**Trackless magnetic carriage for welding round pipe, with weaving head and wired control box**

**Who and why**
- Pipe contractors weld girth seams on fixed steel pipe by hand. They want steadier seams without fitting a track to each pipe.
- They own the machines and pay for repairs, so wearing parts should be standard ones that any dealer stocks.

**The work**
- Steel pipe from 150 mm outside diameter and 3 mm wall, lying or upright, preheated to 100 °C
- One full turn with overlap, at up to 999 mm/min
- Stays where it is when power fails
- Carries the customer's MIG hand torch: neck 16 to 22 mm, 3 kg with its hanging cable

**Torch movement**
- Powered while welding: weave 25 mm wide in total, its middle shifted over a further 25 mm, at 25 mm/s
- Set between welds: 90 mm along the pipe, 50 mm toward and away from it
- Torch angle: 15° each way along the travel, 25° each way across the seam

**Size and safety**
- Carriage at most 16 kg, without box and leads
- Fits a case of 420 x 420 x 300 mm inside, with torch and leads off and all settings run in
- Fall tether point: 4000 N, along and across
- One stop button ends motion and arc
- 220 V single phase, 50 W; switches the wire feeder through its two-wire trigger lead

**Business**
- 300 a year
- List price about €6,000; works cost below €2,200
- Made by a small machine works. Tooling for the whole product may cost €5,000, and one fitter builds each carriage at a bench.

**Design reasoning**

## What the pipe asks

I plan for a 14 kg carriage and a 3 kg torch: 17 kg, or 167 N. The smallest pipe is the hardest climb. With 72 mm wheels 150 mm apart, the axles ride 82 mm above the axis of a 150 mm pipe. I take the centre of mass 50 mm higher. Halfway up the side, the wheels need 167 × 132 / 75 = 294 N of traction.

At the torch, 3 kg at the nozzle is 200 mm from the lead-angle pivot. With the head's own weight that makes about 7 N m.

## Choices that set the layout

| Question | Taken | Rejected, and why |
|---|---|---|
| Where the magnets sit | In the wheels | Under the body: between a 150 mm pipe and a very large one, the surface there drops by 29 mm, so the gap is never right |
| Driven axles | Both | One: 2 wheels × 350 N × 0.3 friction = 210 N, below 294 N |
| Motors for travel | One, with two chains | Two: another gear motor and driver to buy, and they must share the load |
| Weave | Straight stage | Pendulum 118 mm above the nozzle: 25 mm off centre turns the torch 12° and lifts it 2.7 mm |
| Setting slides | By hand | Powered: two more drives, against the cost aim |
| Slide along the pipe | Rod with rack, 43 mm a turn | M12 screw: 51 turns for 90 mm |
| Its travel | 107 mm | 200 mm: the rod grows by 93 mm and the carriage misses its case |

## Wheels that hold and drive

Each wheel is a 66 x 34 x 12 mm ring magnet between two knurled steel discs, inside a brass sleeve. Brass doesn't short the magnet's field. I estimate 350 N of pull on a 3 mm wall and 500 N on thick pipe. Four wheels at 0.3 friction give 420 N of traction. The magnet grade is good for 150 °C.

Two 6001 bearings carry each axle, one fixed and one floating, so the clamped wheel stack puts no end load on them. Magnet pull and contact force balance within the wheel, so the axle's worst load is the 500 N that tears a wheel off the pipe. Under the keyway 11 mm of shaft is left: 500 N × 23 mm / 131 mm³ = 88 MPa.

The worm gear motor gives 1.8 N m at 30 rpm. A 20:72 gear pair and 15:25 sprockets make 6:1.

- Torque: 1.8 × 6 × 0.93 = 10 N m at the axles, or 279 N at the rims, against 294 N. The current limit allows twice the rated torque for that climb.
- Speed: 5 rpm × 226 mm = 1131 mm/min.

The countershaft lies midway between the axles, so both chains are alike. Three screws in the top plate lift the whole drive to tension both.

The side plates arch over the pipe. The chain guard is the closest part, 3.7 mm off a 150 mm pipe.

If the drive fails, an M12 jack screw on the side away from the torch tips the carriage off. It needs 2 × 500 N × (96 + 18) / 138 = 830 N, about 2 N m on its key. The pipe's crown lies 7 mm below the axles on a 150 mm pipe and 36 mm on a very large one. Of the screw's 50 mm of stroke, at least 14 mm are thus left, and lift the wheels on its side by 14 × 96 / 138 = 10 mm. Its flat end is the foot, and a nylon patch in its thread keeps it up.

## From body to nozzle

**Along the pipe.** A 20 mm rod slides in a slit block. Two disc springs of 210 N close the slit on a key: 2 × 210 × 2 faces × 0.12 = 100 N of friction. On upright pipe about 6 kg hangs on it, 60 N.

**Toward the pipe.** An M12 screw moves a slider 60 mm on two 8 mm rods. Its 3° lead angle holds the head overhead.

**Angles.** Two 14 mm stubs sit in slit clamps. The lead angle has a hand lever, about 10 N m against 7. The tilt has an M5 screw: 0.15 × 5 kN × 14 mm = 10 N m against 4.

**Weave.** The orange gear case runs 60 mm on two size 9 profile rails. A geared stepper drives its rack through a 17-tooth pinion, with 100 N against 36 N of weight on upright pipe. At 25 mm/s the pinion turns at 35 rpm. The case runs up to 24 mm past its plate, so a comb-shaped guard covers rails and rack there. A phenolic cup between post and torch clamp keeps welding current out of the rails.

## How 300 a year are made

The tooling budget rules out die castings and mouldings. Both side plates are one piece turned end for end, and both wheel guards come from one press tool.

| Pieces | Material | Process |
|---|---|---|
| Frame plates, brackets, jack block, slides, clamps, jaws | Aluminium 6061 | Milled; bearing seats that must align share a set-up |
| Tether lug | Aluminium 7075 | Milled |
| Axles, pivot caps | Stainless 303 | Turned |
| Pole discs | Steel S235 | Turned, knurled, keyway broached |
| Sleeves, axle caps, lead nut | Brass | Turned |
| Cross rod, gears, pinions, lead screw | Steel C45 | Turned; gear teeth hobbed, with room for the hob; rack teeth milled |
| Side skins | Aluminium 5052 | Laser-cut |
| Floor, chain guard, control panel | Stainless 304 | Laser-cut, bent |
| Wheel guards | Stainless 304 | Laser-cut, pressed |
| Control case; bow brackets | Steel DC01; S235 | Laser-cut, bent |

Motors, magnets, chains, sprockets, bearings, rails, bushes, handles, knobs, switches and the 24 V supply are bought. The bearings and chains are standard sizes.

## Leads and stop

The box holds mains, supply, controls and one board. A seven-core lead runs to the carriage, five cores to the drive board and two to the trigger terminals, and a second lead loops past the slides to the weaving motor. The stop button opens the coils of two relays. Each has one contact in the motors' supply and one in the torch trigger's circuit, as with a single relay in a circuit a welded contact would defeat the button. The contacts are force-guided, and the start button works through a rest contact of each relay, so a welded one blocks the next start. A third make contact then holds each relay. It closes only after the rest contact has opened, so a 22 µF capacitor on each coil bridges the gap; with a coil of about 800 Ω, which lets go at a tenth of its voltage, that delays a stop by 2.3 × 18 ms = 41 ms. Nothing else closes these relays: if the centre-shift knob could, it would move the torch after a stop. To centre the torch then, the operator presses start with the arc switch on test and the travel switch in its middle. A third relay switches the arc during the weld.

## Building and repairing it

1. Build the wheels on their axles, lowering each outer disc on two jack screws.
2. Join the end plates and floor to one side plate, enter both axles, and close with the other side.
3. Lower the travel drive in from above, close the chains, fit the chain guard and top plate, then tension.
4. Add skins, release jack, slides, arm, weaving stage and torch clamp.

Removing the top plate opens the drive. With the gear case run out, the weaving motor comes out from below, after four housing screws and four flange screws.

## Check against the brief

The model still lacks the changes that I call for below, among them the longer torch link, and the torch's grip turned outward.

| Target | Verdict |
|---|---|
| 150 mm pipe, 3 mm wall, lying or upright | Clearance met, 3.7 mm; magnet pull, and sideways creep on upright pipe, to be tested |
| 100 °C preheat | To be tested, above all at the drive board; the magnets lose about 18% of their pull, which leaves 420 × 0.82 = 344 N of traction against 294 |
| Full turn with overlap | Met: 400°, if the leads are laid out for it |
| 999 mm/min | Met by calculation: 1131; uphill on the smallest pipe to be tested, as the need there is 5% above rated torque, which calls for a stronger gear motor, or an 18-tooth pinion: 310 N at 1018 mm/min |
| Holds without power | To be tested: the worm holds the travel; the unpowered weaving motor should hold 50 N against 36 |
| Torch of 3 kg, neck 16 to 22 mm | Weight met by calculation: the pivots hold 10 N m against 7 and 4, the rod 100 N against 60. The jaws are drawn only on a 16 mm neck in a 19 mm sleeve; how they and their bolt sit on thicker necks, up to 22 mm, has to be laid out |
| Weave and shift, 25 + 25 mm | Met: 60 mm of stroke |
| 25 mm/s | To be tested under load |
| 90 and 50 mm settings | Met: 107 and 60 mm |
| 25° across | Met on pipe up to 230 mm; the clamp allows 60°. **Missed in part on very large pipe:** with the slide fully down the nozzle is about 13 mm off in the middle of the stroke, but 24 mm with weave and shift full to one side |
| 15° along the travel | **Missed one way.** The pivot turns 20°, but turned away from a 230 mm pipe the nozzle is already 14 mm off at 9° with the slide fully down; on very large pipe this comes at about 5°. The other way is met, on pipe up to 230 mm with the torch lifted in its link's slot. Before release the torch link must grow so that its slot also lowers the clamp, which cures the 25° too, and the torch must be clamped with its grip pointing outward, as one that leans back would then strike the gear case. How far the slot must lower it has to be worked out, and the lead-angle lever and tilt screw checked again for the longer arm and the turned grip |
| 16 kg | Met by estimate: 14 kg |
| Case 420 x 420 x 300 mm | Met: 378 x 368 x 260 mm |
| Tether 4000 N | Lug and its screws met by calculation: 4000 × 26.5 / 469 = 226 MPa beside the strap window, where 7075 yields at about 500, and 4000 × 39 / 14 / 2 = 5.6 kN a screw, of the 8.2 kN that class 8.8 bears; the frame's M4 screws behind them to be proof-loaded |
| One stop button | Met for the relays: two in series in each circuit, so that one welded contact doesn't defeat them. The button's own single contact still can: it needs two positively opening ones, one for each coil. Only the start button closes the relays again, at the price of free centring after a stop |
| 220 V, 50 W | 220 V met. 50 W isn't shown: at its current limit the travel motor alone takes 24 × 1.2 = 29 W, and the weaving motor, the boards and the supply's own loss have to be added |
| Switches the wire feeder | Met: relay contacts in series, brought out to two terminals on the carriage |
| Standard wearing parts | Met for bearings, chains and bushes; missed for the knurled discs, gears and lead nut, which we make. To ask the buyer: will spares kept by us do, as catalogue gears and nuts would mean a new drive and slide, and no dealer stocks such discs? |
| Cost and tooling | Not costed: parts, the fitter's hours and the press tool must be priced against €2,200 and €5,000 before release. Served by hand slides, one travel motor, stock material and shared pieces |

These weak spots stay open:

- **No magnet release.** The carriage is driven onto an aluminium strip or tipped off sideways. By hand alone, tipping takes an estimated 650 N, so two people if the drive has failed; hence the jack screw. Once it has lifted one side, the other wheels leave 1000 × 18 / 181 = 100 N at the handles, plus what the lifted pair still pulls, which is to be tested. The carriage tips toward the head, so the tether must be hooked in, the torch taken off and the height slide run up first. To ask the buyer: is that workable, or must a release be built in?
- **No steering.** Set 1° askew on a 230 mm pipe, it drifts 13 mm a turn, and the operator corrects with the centre shift. From its middle that reaches 15 mm each way, enough for a turn on pipe up to about 270 mm, so larger pipe needs a gauge to set the carriage square, or steering.
- **Tilted weave.** The stage tilts with the torch. At 25°, 12.5 mm to one side changes the stand-off by 5 mm. If the buyer's welds don't allow that, the tilt pivot must move between stage and torch.
- **Slide play.** The bushes' 0.04 mm becomes 2 × 0.04 / 36 × 200 = 0.44 mm at the nozzle. If a trial weld shows it, the slider must grow longer.
- **Clearance by eye.** With the slide fully in, the torch clamp passes 5 mm from the body. That holds only with the head upright; for a tilted one the slide needs a further stop.

design.py (build123d, millimetres) builds the pieces and their assembly, and ends with product, the parts list, where each made piece names the folder of its shop programs. Part 1 of 5:

FILE: design.py
"""Trackless magnetic pipe welding carriage with weaving head and wired control box."""

import functools
import math

from build123d import *


# ---------------------------------------------------------------- fits and threads
PITCH = {2: 0.4, 2.5: 0.45, 3: 0.5, 4: 0.7, 5: 0.8, 6: 1, 8: 1.25, 12: 1.75}
CORE = {2: 1.6, 2.5: 2.05, 3: 2.5, 4: 3.3, 5: 4.2, 6: 5, 8: 6.8, 12: 10.2}
CLEAR = {2: 2.4, 2.5: 2.9, 3: 3.4, 4: 4.5, 5: 5.5, 6: 6.6}
CAP_HEAD = {2: 3.8, 2.5: 4.5, 3: 5.5, 4: 7, 5: 8.5, 6: 10}
COUNTERBORE = {2: 4.2, 2.5: 5, 3: 6, 4: 8, 5: 10, 6: 11}
SLIP, RUN, PRESS = 0.03, 0.05, 0.06  # on the shaft's diameter: a hub that slips on, a running fit, a press fit
LEAD_IN, EDGE_BREAK = 0.5, 1
END_PLAY, CENTRE_D = 0.1, 3
DOWEL_D, DOWEL_L = 4, 10
SEAT = 0.02  # a hole for a bearing or a pressed pin is this much under size
MODULE, PINION_N, BACKLASH = 0.8, 17, 0.06
CLINCH_HOLE = 4.2

# ---------------------------------------------------------------- pipe and demonstration rig
PIPE_D, PIPE_WALL, PIPE_FROM, PIPE_TO, PIPE_HEIGHT = 230, 8, -170, 215, 560
GROOVE_X, BEAD_X, SEAM_X, TACKS = 176, 125, 87, 12
RIG_OFFSET, RIG_FACE = (-20, 28), -490  # the spindle's axis beside the pipe's; the faceplate along it
SPINDLE_D, HEADSTOCK = 60, (-145, -70)  # the spindle runs through its headstock to a collar
ROOT_TACKS = (22, 4, -7, -14)  # degrees round the groove, seen from inside
BEAM_W, BEAM_TURN, BEAM_WELD = 76, 59, 6
RING_GEAR_R, RING_GEAR_N, RING_GEAR_Z, FACEPLATE_Z = 182, 120, (-45, -30), -12
HANG = 17

# ---------------------------------------------------------------- body: X along the pipe, Y the travel, Z outward from the axles
BODY_W, BODY_L, BODY_TOP, TOP_T, WALL = 140, 215, 107, 10, 12
INNER_W, FRAME_TOP, END_Y = BODY_W - 2 * WALL, BODY_TOP - TOP_T, (BODY_L - WALL) / 2
LOBE_Z, LOBE_R, ARCH_TOP, ARCH_R, ARCH_BLEND = -30, 32, 13, 56, 18
END_BOTTOM = 41
SKIN_T = 1
CORNER_SCREWS = [(x * (BODY_W - WALL) / 2, y * END_Y) for x in (-1, 1) for y in (-1, 1)]
CORNER_SINK = 7
END_SCREW_X = (-46.5, 0, 46.5)
JACK_SCREWS = [(x, 19) for x in (-17.5, 0, 17.5)]
FRAME_SCREW_Z, FRAME_DOWEL_Z, TOP_DOWEL_Y = (48, 74), 61, 35
TOP_DOWELS = [(s * (BODY_W - WALL) / 2, s * TOP_DOWEL_Y) for s in (-1, 1)]
SKIN_TOP_Y, SKIN_LOW = (-71, 0, 71), [(-95, -11), (95, -11)]
SKIN_TOP = [(y, BODY_TOP - TOP_T / 2) for y in SKIN_TOP_Y]
SKIN_SCREWS = SKIN_TOP + SKIN_LOW
HANDLE_Y, HANDLE_PITCH, HANDLE_L, HANDLE_H, HANDLE_W, HANDLE_FOOT, HANDLE_RECESS = 51.5, 112, 130, 38, 26, 8, 17
GUARD_T, GUARD_TOP, GUARD_REAR_TOP = 1, 78, 72
BULGE_W, BULGE_TOP, BULGE_H, BULGE_DRAFT, BULGE_CORNER, BULGE_R, BULGE_ROOT = 126, 31, 8, 35, 16, 8, 4
FLOOR_T, FLOOR_LOW, FLOOR_VALLEY, FLOOR_W, FLOOR_R, FLOOR_SCREW_X = 1, 14, 30, INNER_W - 0.6, 2, 24
WINDOW_W, WINDOWS = 13, [(8, 26), (44, 64)]  # where each chain's lower and upper run pass the floor
TRAY_W, TRAY_FLAT, TRAY_R, TRAY_TOP, TRAY_SCREWS = 36, 7, 31, 39.5, [(-9, 0), (9, 0)]  # the chain guard
CHEEK_R, CHEEK = 1, [(9, 0), (9, 6), (19, 14), (20, 22), (46, 22), (46, 0)]  # its side walls: along its slope, and high
SIDE_SOCKET, SOCKET_WEB, SKIN_SOCKET_HOLE = (81, 83), 2.5, 23  # the socket's nut clamps a web of the side plate, so that the skin comes off without it
RELEASE_W, RELEASE_T, RELEASE_H, RELEASE_SCREWS = 48, 20, (14, 30), [(-17, 22), (17, 22)]  # the jack's block, on the socket side's skin
RELEASE_M, RELEASE_L = 12, 80  # run up, the jack screw ends level with the axles, 7 off a 150 pipe; its head ends the stroke after 50

# seen on each end from outside: x to the right, y the height over the axles
MAIN_SOCKET, SOCKET_HOLE, GX_HOLE = (-37, 59), 20.5, 16.2
TERMINALS, TERMINAL_HOLE, TERMINAL_H = [(-8, 66), (-17, 71)], 6.2, 9
COLLAR_D, COLLAR_L, COLLAR_FLANGE, COLLAR_FLANGE_T = 6, 6, 10, 1.5  # a nylon shoulder bush from each side keeps a terminal off the metal
FRONT_GUARD_SCREWS, REAR_GUARD_SCREWS = [(0, 72)], [(-32, 58), (32, 58)]
LUG_AT, LUG_W, LUG_T, LUG_H, LUG_EYE, LUG_EYE_H, LUG_WINDOW = (-7, 43), 25, 16, 49, 10, 39, (14, 5)
LUG_FOOT, LUG_FOOT_T, LUG_GAP = 17, 10, 0.5  # the foot stands on the front plate, in a cut-out of the guard
LUG_SCREWS = [(x, y) for x in (-4.5, 4.5) for y in (3, 12.5)]  # from inside; one row takes a pull toward the wheels, the other a pull away from them

# ---------------------------------------------------------------- wheels and travel drive
WHEELBASE, WHEEL_D, WHEEL_X = 150, 72, 39
RIDE = math.sqrt(((PIPE_D + WHEEL_D) / 2) ** 2 - (WHEELBASE / 2) ** 2)
MAGNET_D, MAGNET_BORE, MAGNET_T = 66, 34, 12
POLE_T, POLE_SPIGOT, POLE_HUB_D, POLE_HUB_L, POLE_JACK_R, POLE_JACK_ANGLES = 12, 2, 17, 1, 14, (60, 240)
SLEEVE_D, SLEEVE_BORE, SLEEVE_PLAY = 71, 66.2, 0.2  # the play takes up the scatter of the magnets
WHEEL_HALF = MAGNET_T / 2 + POLE_T + POLE_HUB_L
AXLE_BEARING = (12, 28, 8)  # 6001
FIXED_SEAT, FLOATING_SEAT, AXLE_FLOAT = AXLE_BEARING[1] - SEAT, AXLE_BEARING[1] + SEAT, 0.6  # N7 and G7; the float takes up the scatter of the wheels' stack and the frame
AXLE_D, AXLE_COLLAR, AXLE_HALF = 14, 18, INNER_W / 2 + AXLE_BEARING[2] - 0.2
KEY_B, KEY_FLOOR, KEY_TOP, WHEEL_KEY_L, SPROCKET_KEY_L = 5, 4, 9.3, 32, 12  # DIN 6885
KEY_PLAY = 0.05  # a hub's keyway is D10, so that it slides over its key
CAP_D, CAP_T, CAP_HOLE = 22, 5.5, 23
CHAIN_P, ROLLER_D, CHAIN_H, CHAIN_LINKS, SPROCKET_T = 6.35, 3.3, 6, 48, 2.8  # 04C-1
SPROCKET_N, SPROCKET_L, SPROCKET_HUB, SPROCKET_SCREW_Z = 25, 13, 28, 8
DRIVE_SPROCKET_N, DRIVE_SPROCKET_L, DRIVE_SPROCKET_HUB, DRIVE_SPROCKET_SCREW_Z = 15, 9, 22, 6
SPROCKET_R, DRIVE_SPROCKET_R = (CHAIN_P / 2 / math.sin(math.pi / n) for n in (SPROCKET_N, DRIVE_SPROCKET_N))
SPROCKET_FACE = WHEEL_X - WHEEL_HALF - SPROCKET_L
CHAIN_X, DRIVE_SPROCKET_FACE = SPROCKET_FACE + SPROCKET_T / 2, SPROCKET_FACE + SPROCKET_T
FREE_LINKS = CHAIN_LINKS - (SPROCKET_N + DRIVE_SPROCKET_N) / 2
CHAIN_SPAN = CHAIN_P / 4 * (FREE_LINKS + math.sqrt(FREE_LINKS**2 - 2 * ((SPROCKET_N - DRIVE_SPROCKET_N) / math.pi) ** 2))
COUNTER_Z = math.sqrt(CHAIN_SPAN**2 - (WHEELBASE / 2) ** 2)  # the countershaft lies midway between the axles, so both chains are alike
COUNTER_D, COUNTER_COLLAR, DRIVE_BEARING, BEARING_RELIEF = 12, 13.5, (10, 22, 6), 17  # 6900
COUNTER_KEY_B, COUNTER_KEY_L, COUNTER_KEY_FLOOR, COUNTER_KEY_TOP = 4, 32, 3.5, 7.8  # DIN 6885
GEAR_N, GEAR_FACE, GEAR_HUB, GEAR_GAP, MESH_ANGLE = 72, 8, 20, 0.5, 49
TRAVEL_PINION_N, TRAVEL_PINION_HUB, TRAVEL_PINION_HUB_L, TRAVEL_PINION_WAIST, TRAVEL_PINION_SCREW_Z = 20, 16, 18, 13, 12
MESH_SPAN = MODULE * (GEAR_N + TRAVEL_PINION_N) / 2
MOTOR_X, MOTOR_Y, MOTOR_Z = 24.5, MESH_SPAN * math.cos(math.radians(MESH_ANGLE)), COUNTER_Z + MESH_SPAN * math.sin(math.radians(MESH_ANGLE))
GEARBOX, GEARBOX_END, MOTOR_D, MOTOR_L, ENCODER_L = (58, 40, 33), 18, 31.5, 52, 12  # a 5840 worm gear motor
MOTOR_SCREWS, MOTOR_THREAD, MOTOR_PILOT, MOTOR_SHAFT_D, MOTOR_SHAFT_L, MOTOR_FLAT_L = [(x, y) for x in (-35, 13) for y in (-15, 15)], 6, 13, 8, 15, 12
MOUNT_X, MOUNT_Y, MOUNT_BOTTOM, MOUNT_FOOT_TOP, MOUNT_SCREWS = 15, (-20, 45), 33, 51, [(-10, 42), (35, 42)]
SLACKEN, TENSION = 1, 2.5  # how far the drive can sink and rise in its slots
BRIDGE_X, BRIDGE_Y, BRIDGE_T, BRIDGE_TOP = -24, (-6, 32), 10, FRAME_TOP - TENSION
BRIDGE_SCREWS, BRIDGE_DOWELS = ([(y, BRIDGE_TOP - BRIDGE_T / 2) for y in places] for places in ((5.5, 13.5), (-1.5, 28)))
BEARING_PLATE_T, BEARING_RIM = 8, 15
DRIVE_BOARD, DRIVE_BOARD_AT, DRIVE_BOARD_LIFT, BOARD_T, BOARD_LIFT, BOARD_MARGIN = (108, 42), (0, 75), 8, 1.6, 8, 4
DRIVE_PLUGS = {"supply": (-46, 0), "motor": (36, 16), "swing": (47, -1)}
DRIVE_BOARD_HOLES = [(x * (DRIVE_BOARD[0] / 2 - BOARD_MARGIN), y * (DRIVE_BOARD[1] / 2 - BOARD_MARGIN)) for x in (-1, 1) for y in (-1, 1)]

# ---------------------------------------------------------------- cross slide: sizes from the rod's axis in the middle of the block
BLOCK_X, ROD_Y, ROD_Z, ROD_D = 43, -142.5, 125, 20
BLOCK_L, BLOCK_NEAR, BLOCK_FAR, BLOCK_TOP, BLOCK_BOTTOM = 52, 14.5, -26.5, 20, -14
BRACKET_FACE, BRACKET_T, BRACKET_BOTTOM = -BODY_L / 2 - ROD_Y, 10, 73 - ROD_Z
BRACKET_SCREWS = [(x - BLOCK_X, 88 - ROD_Z) for x in (24, 38, 53)]
BRACKET_DOWELS = [(x - BLOCK_X, 78 - ROD_Z) for x in (24, 38)]
BLOCK_SCREW_X, BLOCK_SCREW_Z, PINCH_X, PINCH_Z = (-17.5, 0, 17.5), 11.5, (-12.5, 12.5), 15
CROSS_DOWELS = [(-9, 10.5), (9, 10.5)]
ROD_FROM, ROD_TO, ROD_SOCKET = -92, 89, 14
ROD_KEY_W, ROD_KEY_FLOOR, ROD_KEY_TOP, ROD_KEY_SCREWS = 6, 7.5, 12, (-64, 2, 69)
BLOCK_SLIT = ROD_KEY_W + SLIP  # it closes on the key before the bore closes on the rod
DISC_D, DISC_BORE, DISC_T, DISC_FITTED = 8, 4.2, 0.4, 0.45  # DIN 2093 A 8, pressed from 0.6 high: 210 N
STOPS_X, STOP_FLAT = (-88, 66), 8  # two screws under the rod; the second keeps the weaving clamp 5 off the body
STOP_NOTCH = 12  # the first runs into a notch under the block
RACK_LINE, RACK_TO = ROD_D / 2 - MODULE, 60
PINION_Y, PINION_FACE = -RACK_LINE - MODULE * PINION_N / 2, 12
PINION_ROOM, PINION_FLOOR, PINION_TAIL, SHAFT_D = 16, -6.5, 6, 8
STEM_D, STEM_SPIGOT, STEM_FLANGE, STEM_TOP, BUSH_D, BUSH_L = 14, 10, 18, 73, 10, 10
CROSS_KNOB, HEIGHT_KNOB, KNOB_HUB, KNOB_GRIP, KNOB_BORE, KNOB_PIN, KNOB_GAP = 48, 42, 12, 13, 13, 5.5, 0.5

# ---------------------------------------------------------------- height slide: sizes from the lead screw's axis, at the channel's lower end
SLIDE_X, SLIDE_Z = 156, 65
SLIDE_L, SLIDE_W, SLIDE_BACK, SLIDE_FRONT, SLIDE_FLOOR, SLIDE_INNER = 96, 60, -22, 11, -12, 44
BOSS_W, BOSS_L = 30, 16
SLIDE_CAP_T, SLIDE_CAP_SCREWS = 8, [(x, y) for x in (-17, 6) for y in (-26, 26)]
GUIDE_D, GUIDE_HOLE, GUIDE_Y, GUIDE_SINK, SCREW_M = 7.96, 6, 14.5, 5, 12  # the rods' spigots are pressed into both caps
NUT_D, NUT_L, NUT_PRESS, NUT_ENTRY = 15, 16, 0.04, 15.5  # the nut is pressed in between the two pairs of bushes, so that it leaves their seats round
CAP_BUSH_L, CAP_BUSH_FLANGE, CAP_BUSH_WALL, CAP_BUSH_LEAD, THRUST_D, THRUST_T, THRUST_PLAY = 5.5, 15, 1, 0.6, 14, 1, 0.05
SLIDER_L, SLIDER_FACE, SLIDER_W, SLIDER_GAP = 36, 21, 47, 0.5
STUB_D, STUB_Y, HEAD_Z = 14, 3, 112
PIVOT_CAP_D, PIVOT_CAP_T = 20, 3.5
LEAD_RANGE, LEAD_PIN_R, LEAD_PIN_D, LEAD_PIN_L, LEAD_PIN_OUT = 20, 15, 5, 12, 3  # a pin in a curved slot ends the lead angle

# ---------------------------------------------------------------- head: origin under the plate on the arm's axis, x along the weave, y toward the pipe
ARM_W, ARM_T, ARM_REACH, ARM_TAIL, LEVER_AT, SLIT = 18, 22, 57.5, 18.5, 11.5, 1.5
TILT_T, TILT_R, TILT_EAR, TILT_FRONT, TILT_BACK, TILT_PINCH = 14, 13, -27, -8, 35, -20
TILT_SCREWS, SPARE_HOLE = [(-10, 13), (-10, 29)], (-10, -25)
PLATE_FROM, PLATE_TO, PLATE_W, PLATE_T = -21, 113, 72, 9
CASE_FROM, CASE_TO, CASE_T, CASE_EDGE, CASE_Z = -1, 93, 22, 2, PLATE_T + 0.5
CASE_MIDDLE, CASE_TOP = (CASE_FROM + CASE_TO) / 2, CASE_Z + CASE_T
CASE_WALL, CASE_CORNER, CASE_ROOF = 2, 3.2, 20.5
SWING_RANGE = [-16, 44]  # weave and centre shift, 15 each way, about the middle of this range
RAIL_L, RAIL_W, RAIL_H, RAIL_WAIST, RAIL_PITCH, RAIL_SINK, RAIL_Y = 89, 9, 6.5, 7.4, 20, 3.5, 22.5  # MGN9
RUNNER_L, RUNNER_STEEL, RUNNER_W, RUNNER_H, RUNNER_GAP, RUNNER_THREAD = 28.9, 18.9, 20, 10, 2, 3  # MGN9C
RAIL_HOLES, RUNNER_HOLES = [(k * RAIL_PITCH, 0) for k in (-1.5, -0.5, 0.5, 1.5)], [(x, y) for x in (-5, 5) for y in (-7.5, 7.5)]
RIB_L, RIB_W, RIB_TOP, RUNNER_SINK = 15, 5, PLATE_T + 3, 4.5  # each runner stands on two ribs, which pass the finger guard
RUNNER_X, RAIL_SEAT = CASE_MIDDLE + sum(SWING_RANGE) / 2, RIB_TOP + RUNNER_H
COMB_T, COMB_LAP, COMB_LEDGE, COMB_FIT, COMB_PLAY = 2, 5, 1, 0.2, 0.4  # the finger guard shuts the end of the case that runs off the plate
COMB_FROM, COMB_TOP = PLATE_TO - SWING_RANGE[1] - COMB_LAP, CASE_Z + COMB_T
SWING_MOTOR_X, SWING_MOTOR_Y, SWING_PILOT, SWING_PCD, SWING_MOTOR_SHAFT, SWING_MOTOR_OUT = 67, -3, 22, 28, 6, 20
SWING_STOP, SWING_STOP_D, SWING_STOP_L = (50, SWING_MOTOR_Y), 6, 24
SWING_MOTOR_SCREWS = [(x * SWING_PCD / 8**0.5, y * SWING_PCD / 8**0.5) for x in (-1, 1) for y in (-1, 1)]
PINION_HUB_D, PINION_NECK, PINION_FROM, PINION_SCREW_Z, PINION_TEETH, PINION_TO = 11.4, 7.5, 0, 5, RIB_TOP, RIB_TOP + 7
SWING_RACK_FROM, SWING_RACK_TO, SWING_RACK_W, SWING_RACK_LINE = 18, 87, 9, SWING_MOTOR_Y + MODULE * PINION_N / 2
SWING_RACK_BACK = SWING_RACK_LINE - MODULE + SWING_RACK_W
SWING_RACK_SCREWS, RACK_SCREW_SEAT = [(x, SWING_RACK_BACK - 3.5) for x in (58, 76)], 15  # beyond the length that the centre switch reads
COMB_SCREWS = [(x, SWING_RACK_BACK - 4.8) for x in (69, 83)]
SENSOR_AT, SENSOR_TIP = (SWING_RACK_FROM + sum(SWING_RANGE) / 2, 8), CASE_Z - 1  # the rack covers the switch on one side of the middle only
HOUSE_FROM, HOUSE_STEP, HOUSE_TO, HOUSE_W, HOUSE_LOW, HOUSE_TALL, HOUSE_WALL = 15, 46, 88, 56, 43, 89, 2.5
HOUSE_EDGE, HOUSE_CORNER, HOUSE_SCREW_X, HOUSE_SOCKET = 1.5, 8.5, (27, 76), (30, 6)
FLANGE_T, FLANGE_GAP, FLANGE_SCREWS, FLANGE_DOWELS = 7, 0.1, [(22, -3), (38, -19), (38, 19), (69, 20)], [(24, -12), (81, 14)]
POST_X, POST_FOOT_L, POST_FOOT_W, POST_FOOT_T, POST_RELIEF = 41, 38, 17, 4, 1
POST_SCREWS = [(x, y) for x in (-15, 15) for y in (-4.5, 4.5)]
POST_W, POST_H, POST_STUB, POST_STUB_L = 20, 17.5, 15, 13
ISOLATOR_D, ISOLATOR_FLANGE, ISOLATOR_L = 19, 2, 17
CLAMP_Z, CLAMP_T, CLAMP_LEFT, CLAMP_R, CLAMP_BACK, CLAMP_EAR, CLAMP_PINCH = CASE_TOP + POST_H + ISOLATOR_FLANGE, 17, -21, 16, 29, 9, 22
LINK_T, LINK_SCREW_Y, LINK_SLOT_TO, LINK_Y, LINK_HOLES = 5, (-9, 12), 48, 33, (40.5, 58.5)
LINK_OUTLINE = [(-20, -11), (60, -11), (58, 14), (48, 75), (18, 75), (10, 11), (-20, 11)]

# ---------------------------------------------------------------- torch clamp: origin on the torch's axis, z toward its handle
TORCH_AT = (-52, LINK_Y, 104)  # from the post's axis, under the plate
JAW_T, JAW_H, JAW_GAP, JAW_BACK, JAW_BASE, JAW_NECK, JAW_NECK_T, JAW_OUT, VEE_R = 28, 42, 3, 10, 15, 22, 24, -18, 3.5
JAW_FOOT = CLAMP_LEFT - LINK_T - TORCH_AT[0]
PAD_SLOPE, PAD_TIP = 20, -6  # the hinged jaw's flat vee and relieved tip take necks of 16 to 22
HINGE_AT, BOLT_AT, FORK_W, PIN_D = (-8, -16), (6.5, 16), 10, 3
NECK_D, LINER_D = 16, 19  # a MIG hand torch's neck, and the insulating sleeve on it
BOLT_M, BOLT_L, BOLT_PLAIN, BOLT_EYE, BOLT_EYE_T = 6, 53, 20, 9, 6.5
SPRING_D, SPRING_WIRE, SPRING_L, WASHER_T = 12, 1.4, 7.5, 1.6
CLAMP_SLEEVE_D, CLAMP_SLEEVE_BORE = 9, 6.2
NECK_STRAIGHT, NECK_R, NECK_BEND, NECK_END, GRIP_L = 26, 45, 48, 12, 160
NOZZLE_FROM, NOZZLE_TO = -32, -85  # the torch is clamped 12 over the pipe with the height slide in its middle

# ---------------------------------------------------------------- control box: origin in the middle of its back, z toward the panel
BOX_W, BOX_H, BOX_D, BOX_T, BOX_R = 168, 116, 68, 1.2, 1.5
BOX_AT, BOX_SKEW = (-315, -3), -2.5
BOX_TAB_L, BOX_TAB_W, BOX_LIP = 15, 11, 14
PANEL_SCREWS, WALL_SCREW_X, WALL_SCREW_Z = [(x, y) for x in (-76, 76) for y in (-49, 49)], (-74, 74), 8.5
POTS = [(-62, 5), (29, 37), (62, 37), (29, 2), (62, 2), (29, -33)]
MODE_SWITCH, TOGGLES, START, STOP, LAMP = (62, -33), [(2, 39), (-38, -36), (-7, -36)], (-40, 3), (-20, 3), (-62, -21)
DISPLAY, DISPLAY_W, DISPLAY_H = (-63, -35), 24, 13
TICK_R, TICK_L, TICK_W, TICK_DEPTH = 11, 2.5, 0.2, 0.3
TICKS = [(p, 240 - 30 * k) for p in POTS for k in range(11)] + [(MODE_SWITCH, 60 - 30 * k) for k in range(5)]
MAINS_X, CONTROL_X, SOCKET_Z, FUSE_AT, BOX_HANDLE_Z = -54, 0, 34, (40, 28), 35
BOW_D, BOW_PITCH, BOW_H, BOW_R, BOW_X, BOW_Z = 6, 88, 37, 12, 96, 50
EAR_T, EAR_R, EAR_W, EAR_STRIP, EAR_SCREW_Y, EAR_SCREW_Z = 2.5, 2.5, 16, 16, (-26, 26), 40
SUPPLY_AT, SUPPLY, SUPPLY_LIFT, SUPPLY_THREAD = (-31, 8), (99, 82, 30), 2.5, 5  # 16 clear of the sockets' terminals
SUPPLY_HOLES = [(SUPPLY[0] / 2 - 20.5 - x, 0) for x in (0, 55)]  # the LRS-50's two M3, on the middle line of its base
SADDLES_X, SADDLE_Z, SADDLE_H, SADDLE_EYE, MAINS_CORE = (-21, 21), 21, 15.5, 8, 2.4  # they tie the mains cores low along the lower wall
TOGGLE_BODY, TOGGLE_LUGS = (19, 29, 16), (10.5, 9)
BOOT_FIT = 0.97  # a silicone boot is stretched onto its seat
CONTROL_BOARD, CONTROL_BOARD_AT = (52, 76), (48, 12)
EARTH_STUDS, PANEL_STUD = [(x, -44) for x in (-18, 22, 62)], (38, 46)  # one for each earth wire: inlet, supply, panel
CONTROL_PLUGS = {"supply": (-21, -12), "stop": (-21, -1), "carriage": (21.5, 13.5), "panel": (0, 31)}
CONTROL_BOARD_HOLES = [(x * (CONTROL_BOARD[0] / 2 - BOARD_MARGIN), y * (CONTROL_BOARD[1] / 2 - BOARD_MARGIN) - back) for x, y, back in ((-1, -1, 0), (-1, 1, 0), (1, -1, 0), (1, 1, 6))]  # the driver passes the case's tab
FEET, FOOT_D, FOOT_T, FOOT_THREAD = [(-45, -14), (45, 14)], 43, 6, 5  # clear of the supply's screws; rubber-coated magnets keep welding current out of the earth wire

# ---------------------------------------------------------------- features that many pieces share
X, Y, Z = Vector(1, 0, 0), Vector(0, 1, 0), Vector(0, 0, 1)
CUT = Mode.SUBTRACT
UNDER, OVER = (Align.CENTER, Align.CENTER, Align.MAX), (Align.CENTER, Align.CENTER, Align.MIN)


def block(x0, x1, y0, y1, z0, z1, mode=Mode.ADD):
    with Locations(((x0 + x1) / 2, (y0 + y1) / 2, (z0 + z1) / 2)):
        Box(abs(x1 - x0), abs(y1 - y0), abs(z1 - z0), mode=mode)


def rod(d, z0, z1, at=(0, 0), mode=Mode.ADD):
    with Locations((*at, min(z0, z1))):
        Cylinder(d / 2, abs(z1 - z0), align=OVER, mode=mode)


def turned(profile, mode=Mode.ADD):
    """Revolves the points (radius, z) about Z."""
    with BuildSketch(Plane.XZ, mode=Mode.PRIVATE) as section:
        with BuildLine():
            Polyline(*profile, close=True)
        make_face()
    revolve(section.sketch, Axis.Z, mode=mode)


def mouths(points, out):
    return Locations(*[Plane(p, z_dir=out) for p in points])


def level(points, z):
    return [(x, y, z) for x, y in points]


def holes(points, out, d, depth, lead=0):
    """Holes that open toward out, with a chamfer of lead at the mouth."""
    with mouths(points, out):
        Cylinder(d / 2, depth, align=UNDER, mode=CUT)
        if lead:
            Cone(d / 2, d / 2 + lead, lead, align=UNDER, mode=CUT)


def tapped(points, out, m, depth):
    """Threads at the major diameter; the core hole runs on for three pitches."""
    holes(points, out, m, depth)
    holes(points, out, CORE[m], depth + 3 * PITCH[m])


def sunk(m):
    return m + 0.4


def counterbored(points, out, m, through, sink=None):
    holes(points, out, CLEAR[m], through)
    holes(points, out, COUNTERBORE[m], sink or sunk(m))


def countersunk(points, out, m, through):
    holes(points, out, CLEAR[m], through, lead=(2.24 * m - CLEAR[m]) / 2)


def dowelled(points, out):
    """Reamed blind holes for half a dowel; the pilot runs on under the reamer."""
    holes(points, out, DOWEL_D, DOWEL_L / 2 + 0.5, lead=0.3)
    holes(points, out, DOWEL_D - 0.2, DOWEL_L / 2 + 1.2)


def centre_hole(z):
    turned([(0, z), (CENTRE_D / 2, z), (0, z - CENTRE_D / 2 / math.tan(math.radians(30)))], CUT)


def keyway(z, length, width, floor):
    """A round-ended keyway on the +X side of a shaft along Z."""
    with BuildSketch(Plane.YZ.offset(floor), mode=Mode.PRIVATE) as slot:
        with Locations((0, z)):
            SlotOverall(length, width, rotation=90)
    extrude(slot.sketch, amount=width, mode=CUT)


def polar(r, degrees):
    return r * math.cos(math.radians(degrees)), r * math.sin(math.radians(degrees))


def gear_sketch(teeth, phase=0):
    """Involute teeth of MODULE at 20 degrees; one tooth points toward phase."""
    pitch = MODULE * teeth / 2
    base, tip, root = pitch * math.cos(math.radians(20)), pitch + MODULE, pitch - 1.25 * MODULE
    involute = lambda r: math.tan(a := math.acos(min(base / r, 1))) - a
    half = lambda r: math.degrees((math.pi * MODULE / 2 - BACKLASH) / 2 / pitch + involute(pitch) - involute(r))
    start = max(base, root)
    with BuildSketch(mode=Mode.PRIVATE) as gear:
        with BuildLine():
            for k in range(teeth):
                at = phase + 360 * k / teeth
                for side in (-1, 1):
                    ThreePointArc(*[polar(r, at + side * half(r)) for r in (start, (start + tip) / 2, tip)])
                    if root < base:
                        Line(polar(root, at + side * half(base)), polar(base, at + side * half(base)))
                Line(polar(tip, at - half(tip)), polar(tip, at + half(tip)))
                Line(polar(root, at + half(start)), polar(root, at + 360 / teeth - half(start)))
        make_face()
    return gear.sketch


def gear_teeth(teeth, phase, z0, z1):
    with Locations((0, 0, z0)):
        add(extrude(gear_sketch(teeth, phase), amount=z1 - z0, mode=Mode.PRIVATE))


def rack_gaps(origin, first, last):
    """The middles of all whole gaps between first and last; one lies at origin."""
    pitch = math.pi * MODULE
    return [origin + k * pitch for k in range(math.ceil((first - origin) / pitch), math.floor((last - origin) / pitch) + 1)]


def rack_gap():
    """A gap between two teeth that point to -x, on a pitch line x = 0."""
    half = lambda x: math.pi * MODULE / 4 + BACKLASH / 2 - x * math.tan(math.radians(20))
    root, over = 1.25 * MODULE, -1.25 * MODULE
    with BuildSketch(mode=Mode.PRIVATE) as gap:
        Polygon((root, -half(root)), (root, half(root)), (over, half(over)), (over, -half(over)), align=None)
    return gap.sketch


def folded(plane, middle, thickness, radius):
    """The section of a sheet that is bent at each corner of its middle line."""
    with BuildSketch(plane, mode=Mode.PRIVATE) as section:
        with BuildLine():
            FilletPolyline(*middle, radius=radius + thickness / 2)
        trace(line_width=thickness)
    return section.sketch


# ================================================================ body
def make_top_plate():
    """Origin in the middle of the outer face."""
    with BuildPart() as plate:
        Box(BODY_W, BODY_L, TOP_T, align=UNDER)
        counterbored(level(CORNER_SCREWS, 0), Z, 5, TOP_T, CORNER_SINK)
        counterbored([(x, y, 0) for x in END_SCREW_X for y in (-END_Y, END_Y)], Z, 4, TOP_T)
        counterbored(level(JACK_SCREWS, 0), Z, 4, TOP_T)
        holes([(x * HANDLE_PITCH / 2, y * HANDLE_Y, 0) for x in (-1, 1) for y in (-1, 1)], Z, 6, TOP_T)  # M6 for the handles
        for side in (-1, 1):
            tapped([(side * BODY_W / 2, y, -TOP_T / 2) for y in SKIN_TOP_Y], X * side, 3, 8)
        dowelled(level(TOP_DOWELS, -TOP_T), -Z)
    return plate.part


def side_outline(top):
    """The body from the side: a lobe round each axle, and an arch that clears a 150 pipe."""
    with BuildSketch(mode=Mode.PRIVATE) as side:
        with Locations((0, LOBE_Z)):
            Rectangle(BODY_L, top - LOBE_Z, align=(Align.CENTER, Align.MIN))
        fillet(side.vertices().group_by(Axis.Y)[0], LOBE_R)
        with Locations((0, ARCH_TOP - ARCH_R)):
            Circle(ARCH_R, mode=CUT)
        fillet([v for v in side.vertices().group_by(Axis.Y)[0] if abs(v.X) < ARCH_R], ARCH_BLEND)
    return side.sketch


AXLES = [(-WHEELBASE / 2, 0), (WHEELBASE / 2, 0)]
MOUNT_SLOTS, MOUNT_SINK = [(y, z + (TENSION - SLACKEN) / 2) for y, z in MOUNT_SCREWS], sunk(5) + 1


def make_side_plate():
    """The inner face lies on z = 0. One piece serves both sides, end for end, so each axle has one fixed and one floating bearing."""
    with BuildPart() as plate:
        extrude(side_outline(FRAME_TOP), amount=WALL)
        holes(level(AXLES, 0), -Z, CAP_HOLE, WALL)
        holes([(*AXLES[0], 0)], -Z, FLOATING_SEAT, AXLE_BEARING[2] + AXLE_FLOAT, LEAD_IN)
        holes([(*AXLES[1], 0)], -Z, FIXED_SEAT, AXLE_BEARING[2], LEAD_IN)
        holes([(*SIDE_SOCKET, 0)], -Z, GX_HOLE, WALL)
        holes([(*SIDE_SOCKET, 0)], -Z, 21, WALL - SOCKET_WEB)
        for width, depth in ((CLEAR[5], WALL), (COUNTERBORE[6], MOUNT_SINK)):  # slots for the travel drive
            with BuildSketch(Plane.XY.offset(WALL)):
                with Locations(*MOUNT_SLOTS):
                    SlotCenterToCenter(SLACKEN + TENSION, width, rotation=90)
            extrude(amount=-depth, mode=CUT)
        countersunk([(DRIVE_BOARD_AT[0] + x, DRIVE_BOARD_AT[1] + y, WALL) for x, y in DRIVE_BOARD_HOLES], Z, 3, WALL)  # the board comes loose from outside
        holes(level(SKIN_LOW, 0), -Z, 3, WALL)  # M3
        holes(level(RELEASE_SCREWS, 0), -Z, 5, WALL)  # M5 for the release jack, used on the socket side
        countersunk([(y, z, WALL) for y in (-END_Y, END_Y) for z in FRAME_SCREW_Z], Z, 4, WALL)
        dowelled([(y, FRAME_DOWEL_Z, 0) for y in (-END_Y, END_Y)], -Z)
        tapped([(y, FRAME_TOP, WALL / 2) for y in (-END_Y, END_Y)], Y, 5, 11)
        dowelled([(TOP_DOWEL_Y, FRAME_TOP, WALL / 2)], Y)
    return plate.part


def side_skin(socket):
    with BuildPart() as skin:
        extrude(side_outline(BODY_TOP), amount=SKIN_T)
        holes(level(AXLES, SKIN_T), Z, CAP_HOLE, SKIN_T)
        holes(level(SKIN_SCREWS, SKIN_T), Z, CLEAR[3], SKIN_T)
        if socket:
            holes([(*SIDE_SOCKET, SKIN_T)], Z, SKIN_SOCKET_HOLE, SKIN_T)
            holes(level(RELEASE_SCREWS, SKIN_T), Z, CLEAR[5], SKIN_T)
    return skin.part


def make_torch_side_skin():
    return side_skin(False)


def make_socket_side_skin():
    return side_skin(True)


def end_plate():
    """What both end plates share; the outer face lies on z = 0."""
    block(-INNER_W / 2, INNER_W / 2, END_BOTTOM, FRAME_TOP, -WALL, 0)
    tapped([(x, FRAME_TOP, -WALL / 2) for x in END_SCREW_X], Y, 4, 8)
    tapped([(x, END_BOTTOM, -WALL / 2) for x in (-FLOOR_SCREW_X, FLOOR_SCREW_X)], -Y, 4, 8)
    for side in (-1, 1):
        tapped([(side * INNER_W / 2, z, -WALL / 2) for z in FRAME_SCREW_Z], X * side, 4, 9)
        dowelled([(side * INNER_W / 2, FRAME_DOWEL_Z, -WALL / 2)], X * side)


LUG_HOLES = [(LUG_AT[0] + x, LUG_AT[1] + y) for x, y in LUG_SCREWS]


def make_front_plate():
    with BuildPart() as plate:
        end_plate()
        holes([(*MAIN_SOCKET, 0)], Z, SOCKET_HOLE, WALL)
        holes(level(TERMINALS, 0), Z, TERMINAL_HOLE, WALL)
        holes(level(LUG_HOLES, 0), Z, CLEAR[5], WALL)
        holes(level(FRONT_GUARD_SCREWS, 0), Z, 4, WALL)  # M4
    return plate.part


def make_rear_plate():
    with BuildPart() as plate:
        end_plate()
        holes([(BLOCK_X + x, ROD_Z + z, 0) for x, z in BRACKET_SCREWS], Z, 5, WALL)  # M5
        dowelled([(BLOCK_X + x, ROD_Z + z, 0) for x, z in BRACKET_DOWELS], Z)
        holes(level(REAR_GUARD_SCREWS, 0), Z, 4, WALL)  # M4
    return plate.part


@functools.cache
def guard_form(lift):
    """All that lies under a wheel guard's inner face (lift 0) or outer face (lift GUARD_T)."""
    grow = lift * math.tan(math.radians(90 - BULGE_DRAFT) / 2)
    with BuildPart(mode=Mode.PRIVATE) as form:
        block(-BODY_W / 2 - 15, BODY_W / 2 + 15, -BULGE_TOP - 20, GUARD_TOP + 15, -15, lift)
        with BuildSketch(Plane.XY.offset(lift)):
            RectangleRounded(BULGE_W + 2 * grow, 2 * (BULGE_TOP + grow), BULGE_CORNER + grow)
        extrude(amount=BULGE_H, taper=BULGE_DRAFT)
        fillet(form.faces().sort_by(Axis.Z)[-1].edges(), BULGE_R + lift)
        fillet(form.faces().filter_by(Plane.XY).sort_by(Axis.Z)[1].inner_wires()[0].edges(), BULGE_ROOT - lift)
    return form.part


FRONT_GUARD_HOLES = [(MAIN_SOCKET, SOCKET_HOLE), *[(p, TERMINAL_HOLE) for p in TERMINALS], *[(p, CLEAR[4]) for p in FRONT_GUARD_SCREWS]]
LUG_CUT_OUT = [(LUG_AT[0] + s * (LUG_W / 2 + LUG_GAP), LUG_AT[1] + y) for s, y in ((-1, -LUG_T / 2 - LUG_GAP), (1, -LUG_T / 2 - LUG_GAP), (1, LUG_FOOT + LUG_GAP), (-1, LUG_FOOT + LUG_GAP))]
REAR_GUARD_HOLES = [(p, CLEAR[4]) for p in REAR_GUARD_SCREWS]


def wheel_guard(top, pierced, cut_out=()):
    with BuildPart() as guard:
        add(guard_form(GUARD_T))
        add(guard_form(0), mode=CUT)
        block(-BODY_W / 2, BODY_W / 2, 0, top, -1, 2 * BULGE_H, Mode.INTERSECT)
        for centre, d in pierced:
            holes([(*centre, GUARD_T)], Z, d, GUARD_T)
        if cut_out:
            with BuildSketch() as opening:
                Polygon(*cut_out, align=None)
                fillet(opening.vertices(), GUARD_T)
            extrude(amount=GUARD_T, mode=CUT)
    return guard.part


def make_front_guard():
    return wheel_guard(GUARD_TOP, FRONT_GUARD_HOLES, LUG_CUT_OUT)


def make_rear_guard():
    return wheel_guard(GUARD_REAR_TOP, REAR_GUARD_HOLES)


FLOOR_RISE = END_BOTTOM - FLOOR_T - FLOOR_LOW
FLOOR_HALF = [(FLOOR_VALLEY, FLOOR_LOW + FLOOR_T / 2), (FLOOR_VALLEY + FLOOR_RISE, END_BOTTOM - FLOOR_T / 2), (BODY_L / 2 - 0.5, END_BOTTOM - FLOOR_T / 2)]
FLOOR_SCREWS = [(x, y) for x in (-FLOOR_SCREW_X, FLOOR_SCREW_X) for y in (-END_Y, END_Y)]


def make_floor():
    """It rises over each axle and keeps spatter from the drive"""
    with BuildPart() as floor:
        extrude(folded(Plane.YZ, [(-y, z) for y, z in FLOOR_HALF[::-1]] + FLOOR_HALF, FLOOR_T, FLOOR_R), amount=FLOOR_W / 2, both=True)
        with BuildSketch(*[Plane((s * CHAIN_X, 0, 0), x_dir=Y * s, z_dir=X * s) for s in (-1, 1)]):
            (low_near, low_far), (near, far) = WINDOWS
            slope = near - FLOOR_VALLEY + FLOOR_HALF[0][1]
            Polygon((low_near, 0), (low_far, 0), (low_far, END_BOTTOM), (low_near, END_BOTTOM), align=None)
            Polygon((far, slope - far + near), (far, END_BOTTOM), (near - END_BOTTOM + slope, END_BOTTOM), align=None)
        extrude(amount=WINDOW_W / 2, both=True, mode=CUT)
        holes(level(FLOOR_SCREWS, END_BOTTOM), Z, CLEAR[4], FLOOR_T)
        holes(level(TRAY_SCREWS, FLOOR_LOW), -Z, CLINCH_HOLE, FLOOR_T)
    return floor.part


TRAY_Z, TRAY_MIDDLE_R, CHEEK_X = FLOOR_LOW - FLOOR_T / 2, TRAY_R + FLOOR_T / 2, TRAY_W / 2 + CHEEK_R + FLOOR_T / 2
TRAY_REACH = math.hypot(WHEELBASE / 2 - TRAY_FLAT, TRAY_Z)
TRAY_SLOPE = math.degrees(math.asin(TRAY_Z / TRAY_REACH) + math.asin(TRAY_MIDDLE_R / TRAY_REACH))


def make_chain_guard():
    """Between the wheels, it shuts both chains and the floor's windows off from the pipe"""
    axle = Vector(WHEELBASE / 2, 0)
    touch, end = axle + Vector(*polar(TRAY_MIDDLE_R, -90 - TRAY_SLOPE)), axle + X * TRAY_MIDDLE_R
    slope = Plane((0, TRAY_FLAT, TRAY_Z), x_dir=-X, z_dir=(0, *polar(1, -TRAY_SLOPE)))
    with BuildPart() as guard:
        with BuildSketch(Plane.YZ):
            with BuildLine():
                FilletPolyline((0, TRAY_Z), (TRAY_FLAT, TRAY_Z), touch, radius=FLOOR_R + FLOOR_T / 2)
                RadiusArc(touch, end, -TRAY_MIDDLE_R)
                Line(end, end + Y * TRAY_TOP)
            trace(line_width=FLOOR_T)
        extrude(amount=TRAY_W / 2, both=True)
        with BuildPart():
            extrude(folded(slope, [(-CHEEK_X, TRAY_R), (-CHEEK_X, 0), (CHEEK_X, 0), (CHEEK_X, TRAY_R)], FLOOR_T, CHEEK_R), amount=TRAY_REACH, dir=slope.z_dir)
            with BuildSketch(Plane(slope.origin, x_dir=slope.z_dir, z_dir=X)):
                Polygon(*[(along, high or -FLOOR_T) for along, high in CHEEK[::-1]], align=None)
            extrude(amount=TRAY_W, both=True, mode=Mode.INTERSECT)
        mirror(about=Plane.XZ)
        holes(level(TRAY_SCREWS, FLOOR_LOW), Z, CLEAR[3], FLOOR_T)
    return guard.part


def make_tether_lug():
    """4000 N across the eye put 230 MPa on the legs beside the window."""
    with BuildPart() as lug:
        Box(LUG_W, LUG_T, LUG_H, align=OVER)
        block(-LUG_W / 2, LUG_W / 2, 0, LUG_FOOT, 0, LUG_FOOT_T)
        with BuildSketch(Plane.XZ):  # a window for a cable strap
            with Locations((0, LUG_FOOT_T + LUG_WINDOW[1] / 2)):
                RectangleRounded(*LUG_WINDOW, 2.2)
        extrude(amount=LUG_T / 2, both=True, mode=CUT)
        holes([(0, LUG_T / 2, LUG_EYE_H)], Y, LUG_EYE, LUG_T)
        holes([(0, LUG_T / 2, LUG_EYE_H)], Y, 17, 0.5)
        holes(level(LUG_SCREWS, 0), -Z, 5, LUG_FOOT_T + LUG_WINDOW[1] / 2)  # M5
        tapped([(x, 0, LUG_H) for x in (-3.5, 3.5)], Z, 3, 3)
    return lug.part


def make_release_block():
    """It lies on the skin at z = 0; y is the height over the axles."""
    with BuildPart() as mount:
        block(-RELEASE_W / 2, RELEASE_W / 2, *RELEASE_H, 0, RELEASE_T)
        counterbored(level(RELEASE_SCREWS, RELEASE_T), Z, 5, RELEASE_T)
        holes([(0, RELEASE_H[1], RELEASE_T / 2)], Y, RELEASE_M, RELEASE_H[1] - RELEASE_H[0])  # M12
    return mount.part


def make_release_screw():
    """Turned down onto the pipe, it tips the carriage off with 830 N."""
    r = RELEASE_M / 2
    with BuildPart() as screw:
        turned(solid([(r - 1, -RELEASE_L), (r, 1 - RELEASE_L), (r, 0), (1.5 * r, 0), (1.5 * r, RELEASE_M)]))
        hexagon(10, RELEASE_M / 2, RELEASE_M, CUT)
    return screw.part


# ================================================================ wheels and travel drive
def axle_half(collar):
    """From the collar to one end: wheel seat, then bearing journal."""
    seat, journal, step = (AXLE_D - SLIP) / 2, AXLE_BEARING[0] / 2, AXLE_HALF - AXLE_BEARING[2]
    return [(AXLE_COLLAR / 2, collar), (seat, collar), (seat, step - LEAD_IN), (seat - LEAD_IN, step), (journal, step), (journal, AXLE_HALF - LEAD_IN), (journal - LEAD_IN, AXLE_HALF)]


AXLE_PROFILE = [(r, -z) for r, z in axle_half(WHEEL_X - WHEEL_HALF)[::-1]] + axle_half(SPROCKET_FACE)
AXLE_KEYS = [(-WHEEL_X, WHEEL_KEY_L), (SPROCKET_FACE + SPROCKET_L / 2, SPROCKET_KEY_L), (WHEEL_X, WHEEL_KEY_L)]
AXLE_THREAD = 12


def solid(profile):
    """An outer profile closed along the axis."""
    return [(0, profile[0][1]), *profile, (0, profile[-1][1])]


def make_axle():
    with BuildPart() as axle:
        turned(solid(AXLE_PROFILE))
        for z, length in AXLE_KEYS:
            keyway(z, length, KEY_B, KEY_FLOOR)
        for end in (-1, 1):
            tapped([(0, 0, end * AXLE_HALF)], Z * end, 5, AXLE_THREAD)
    return axle.part


POLE_PROFILE = [((SLEEVE_BORE - 2 * RUN) / 2, 0), ((SLEEVE_BORE - 2 * RUN) / 2, POLE_SPIGOT), (WHEEL_D / 2 - LEAD_IN, POLE_SPIGOT), (WHEEL_D / 2, POLE_SPIGOT + LEAD_IN),
                (WHEEL_D / 2, POLE_T - LEAD_IN), (WHEEL_D / 2 - LEAD_IN, POLE_T), (POLE_HUB_D / 2, POLE_T), (POLE_HUB_D / 2, POLE_T + POLE_HUB_L)]


def make_pole_disc():
    """Knurled on its rim. Axle and key guide it onto its magnet; two jack screws in its threads let it down, and draw it off again."""
    with BuildPart() as disc:
        turned(solid(POLE_PROFILE))
        holes([(0, 0, POLE_T + POLE_HUB_L)], Z, AXLE_D, POLE_T + POLE_HUB_L, LEAD_IN)
        block(0, KEY_TOP, -(KEY_B + KEY_PLAY) / 2, (KEY_B + KEY_PLAY) / 2, 0, POLE_T + POLE_HUB_L, CUT)
        holes(level([polar(POLE_JACK_R, angle) for angle in POLE_JACK_ANGLES], POLE_T), Z, 4, POLE_T)  # M4
    return disc.part


def ring(outer, bore, length, lead=0):
    with BuildPart(mode=Mode.PRIVATE) as part:
        rod(outer, 0, length)
        holes([(0, 0, length)], Z, bore, length, lead)
    return part.part


SLEEVE_L = MAGNET_T + 2 * POLE_SPIGOT - SLEEVE_PLAY


def make_magnet_sleeve():
    return ring(SLEEVE_D, SLEEVE_BORE, SLEEVE_L, LEAD_IN)


CAP_PROFILE = [(8, 0), (8, 1), (CAP_D / 2, 1), (CAP_D / 2, CAP_T - LEAD_IN), (CAP_D / 2 - LEAD_IN, CAP_T)]


def make_axle_cap():
    """Its screw draws the wheels, the sprocket and the bearing's inner ring tight."""
    with BuildPart() as cap:
        turned(solid(CAP_PROFILE))
        countersunk([(0, 0, CAP_T)], Z, 5, CAP_T)
    return cap.part


def across(points, x):
    return [(x, y, z) for y, z in points]


COUNTER_AT, MOTOR_AT = (0, COUNTER_Z), (MOTOR_Y, MOTOR_Z)

def make_motor_bracket():
    """In the carriage's coordinates. Three jack screws in the top plate lift it until both chains are taut; then its foot is clamped to the side plate."""
    with BuildPart() as bracket:
        block(MOUNT_X, MOTOR_X, *MOUNT_Y, MOUNT_BOTTOM, BRIDGE_TOP)
        block(MOTOR_X, INNER_W / 2, *MOUNT_Y, MOUNT_BOTTOM, MOUNT_FOOT_TOP)
        block(BRIDGE_X, MOUNT_X, *BRIDGE_Y, BRIDGE_TOP - BRIDGE_T, BRIDGE_TOP)
        holes([(MOUNT_X, *COUNTER_AT)], -X, DRIVE_BEARING[1] - SEAT, DRIVE_BEARING[2], LEAD_IN)
        holes([(MOUNT_X, *COUNTER_AT)], -X, BEARING_RELIEF, DRIVE_BEARING[2] + 1)
        holes([(MOUNT_X, *MOTOR_AT)], -X, MOTOR_PILOT + 0.1, MOTOR_X - MOUNT_X)
        holes([(MOUNT_X, *MOTOR_AT)], -X, TRAVEL_PINION_HUB + 1, MOTOR_X - MOUNT_X - 1.5)
        counterbored([(MOUNT_X, MOTOR_Y + x, MOTOR_Z + y) for x, y in MOTOR_SCREWS], -X, 4, MOTOR_X - MOUNT_X)
        tapped(across(BRIDGE_SCREWS, BRIDGE_X), -X, 4, 9.5)
        dowelled(across(BRIDGE_DOWELS, BRIDGE_X), -X)
        tapped(across(MOUNT_SCREWS, INNER_W / 2), X, 5, 11)
        tapped(level(JACK_SCREWS, BRIDGE_TOP), Z, 4, BRIDGE_T)
    return bracket.part


def make_bearing_plate():
    """It carries the far ends of countershaft and pinion, so that the gear motor's shaft bears next to no side load. The inner face lies on z = 0."""
    low, wide = COUNTER_Z - BEARING_RIM, MOTOR_Y + BEARING_RIM
    with BuildPart() as plate:
        with BuildSketch() as outline:
            Polygon((-BEARING_RIM, low), (BEARING_RIM, low), (wide, MOTOR_Z - BEARING_RIM), (wide, BRIDGE_TOP), (-BEARING_RIM, BRIDGE_TOP), align=None)
            fillet(outline.vertices(), 5)
        extrude(amount=-BEARING_PLATE_T)
        holes(level([COUNTER_AT, MOTOR_AT], 0), Z, BEARING_RELIEF, BEARING_PLATE_T)
        holes(level([COUNTER_AT, MOTOR_AT], 0), Z, DRIVE_BEARING[1] - SEAT, DRIVE_BEARING[2], LEAD_IN)
        holes(level(BRIDGE_SCREWS, 0), Z, CLEAR[4], BEARING_PLATE_T)
        dowelled(level(BRIDGE_DOWELS, 0), Z)
    return plate.part


def bearing_seat(z0, z1):
    """For a drive bearing, from its shoulder at z0 to the chamfered end at z1."""
    r = DRIVE_BEARING[0] / 2
    return [(r, z0), (r, z1 - math.copysign(LEAD_IN, z1 - z0)), (r - LEAD_IN, z1)]


COUNTER_FROM, COUNTER_TO, COUNTER_SEAT = BRIDGE_X + END_PLAY, MOUNT_X - END_PLAY, (COUNTER_D - SLIP) / 2
COUNTER_PROFILE = [*bearing_seat(COUNTER_FROM, BRIDGE_X - DRIVE_BEARING[2])[::-1], (COUNTER_SEAT - 0.3, COUNTER_FROM), (COUNTER_SEAT, COUNTER_FROM + 0.3), (COUNTER_SEAT, DRIVE_SPROCKET_FACE),
                   (COUNTER_COLLAR / 2, DRIVE_SPROCKET_FACE), (COUNTER_COLLAR / 2, COUNTER_TO), *bearing_seat(COUNTER_TO, MOUNT_X + DRIVE_BEARING[2])]
GEAR_FROM, GEAR_TIP = BRIDGE_X + GEAR_GAP, MODULE * (GEAR_N + 2) / 2
GEAR_TO, COUNTER_KEY_Z = GEAR_FROM + GEAR_FACE, (GEAR_FROM + DRIVE_SPROCKET_FACE) / 2
GEAR_SCREW_Z = (GEAR_TO - DRIVE_SPROCKET_FACE) / 2


def make_countershaft():
    """Its z is the carriage's x."""
    with BuildPart() as shaft:
        turned(solid(COUNTER_PROFILE))
        keyway(COUNTER_KEY_Z, COUNTER_KEY_L, COUNTER_KEY_B, COUNTER_KEY_FLOOR)
    return shaft.part


def make_travel_gear():
    with BuildPart() as gear:
        gear_teeth(GEAR_N, MESH_ANGLE - 90 + 180 / GEAR_N, GEAR_FROM, GEAR_TO)
        rod(GEAR_HUB, GEAR_TO, -DRIVE_SPROCKET_FACE)
        holes([(0, 0, -DRIVE_SPROCKET_FACE)], Z, COUNTER_D, -DRIVE_SPROCKET_FACE - GEAR_FROM, LEAD_IN)
        block(0, COUNTER_KEY_TOP, -(COUNTER_KEY_B + KEY_PLAY) / 2, (COUNTER_KEY_B + KEY_PLAY) / 2, GEAR_FROM, 0, CUT)
        holes([(0, GEAR_HUB / 2, GEAR_SCREW_Z)], Y, 3, GEAR_HUB / 2)  # M3
    return gear.part


TRAVEL_PINION_FROM, TRAVEL_PINION_BORE, TRAVEL_PINION_TIP = 2, 14, MODULE * (TRAVEL_PINION_N + 2) / 2
TRAVEL_PINION_TEETH, TRAVEL_PINION_TO = (MOTOR_X - GEAR_TO - 1, MOTOR_X - GEAR_FROM), MOTOR_X - BRIDGE_X + DRIVE_BEARING[2]


def make_travel_pinion():
    """Its z runs from the gear motor's face. The waist gives the hob room."""
    with BuildPart() as pinion:
        rod(TRAVEL_PINION_HUB, TRAVEL_PINION_FROM, TRAVEL_PINION_FROM + TRAVEL_PINION_HUB_L)
        rod(TRAVEL_PINION_WAIST, TRAVEL_PINION_FROM, TRAVEL_PINION_TEETH[0])
        gear_teeth(TRAVEL_PINION_N, 180 - MESH_ANGLE, *TRAVEL_PINION_TEETH)
        turned(solid(bearing_seat(TRAVEL_PINION_TEETH[1], TRAVEL_PINION_TO)))
        holes([(0, 0, TRAVEL_PINION_FROM)], -Z, MOTOR_SHAFT_D, TRAVEL_PINION_BORE, LEAD_IN)
        holes([(0, 0, TRAVEL_PINION_FROM)], -Z, MOTOR_SHAFT_D - 0.2, TRAVEL_PINION_BORE + 0.6)
        holes([(TRAVEL_PINION_HUB / 2, 0, TRAVEL_PINION_SCREW_Z)], X, 4, TRAVEL_PINION_HUB / 2)  # M4, onto the shaft's flat
    return pinion.part


def bare_board(size, mounting):
    with BuildPart() as board:
        Box(*size, BOARD_T, align=OVER)
        holes(level(mounting, BOARD_T), Z, 3.2, BOARD_T)
    return board.part


def make_drive_board():
    return bare_board(DRIVE_BOARD, DRIVE_BOARD_HOLES)


# ================================================================ cross slide
def make_slide_bracket():
    with BuildPart() as bracket:
        block(-BLOCK_L / 2, BLOCK_L / 2, BLOCK_NEAR, BRACKET_FACE, BRACKET_BOTTOM, BODY_TOP - ROD_Z)
        block(-BLOCK_L / 2, BLOCK_L / 2, BLOCK_NEAR, BLOCK_NEAR + BRACKET_T, BRACKET_BOTTOM, BLOCK_TOP)
        counterbored([(x, BLOCK_NEAR, z) for x, z in BRACKET_SCREWS], -Y, 5, BRACKET_FACE - BLOCK_NEAR)
        counterbored([(x, BLOCK_NEAR + BRACKET_T, BLOCK_SCREW_Z) for x in BLOCK_SCREW_X], Y, 4, BRACKET_T)
        dowelled([(x, BRACKET_FACE, z) for x, z in BRACKET_DOWELS], Y)
        dowelled([(x, BLOCK_NEAR, z) for x, z in CROSS_DOWELS], -Y)
    return bracket.part


def make_cross_block():
    """The slit is the keyway. Two screws on disc springs shut it on the key: that takes out the play, and holds the rod with 100 N as it wears and warms."""
    with BuildPart() as guide:
        block(-BLOCK_L / 2, BLOCK_L / 2, BLOCK_FAR, BLOCK_NEAR, BLOCK_BOTTOM, BLOCK_TOP)
        holes([(BLOCK_L / 2, 0, 0)], X, ROD_D, BLOCK_L, LEAD_IN)
        block(-BLOCK_L / 2, BLOCK_L / 2, -BLOCK_SLIT / 2, BLOCK_SLIT / 2, 0, BLOCK_TOP, CUT)
        holes([(0, PINION_Y, BLOCK_TOP)], Z, PINION_ROOM, BLOCK_TOP - PINION_FLOOR, LEAD_IN)
        holes([(0, PINION_Y, BLOCK_BOTTOM)], -Z, PINION_TAIL + 2, PINION_FLOOR - BLOCK_BOTTOM, LEAD_IN)
        holes([(x, BLOCK_FAR, PINCH_Z) for x in PINCH_X], -Y, CLEAR[4], -BLOCK_FAR)
        holes([(x, BLOCK_FAR, PINCH_Z) for x in PINCH_X], -Y, DISC_D + 0.2, sunk(4) + DISC_FITTED)
        holes([(x, 0, PINCH_Z) for x in PINCH_X], -Y, 4, BLOCK_NEAR)  # M4
        tapped([(x, BLOCK_NEAR, BLOCK_SCREW_Z) for x in BLOCK_SCREW_X], Y, 4, 7.5)
        dowelled([(x, BLOCK_NEAR, z) for x, z in CROSS_DOWELS], Y)
        with BuildSketch(Plane.XY.offset(BLOCK_BOTTOM)):
            with Locations((-BLOCK_L / 2, 0)):
                SlotOverall(2 * STOP_NOTCH, STOP_FLAT)
        extrude(amount=-BLOCK_BOTTOM, mode=CUT)
    return guide.part
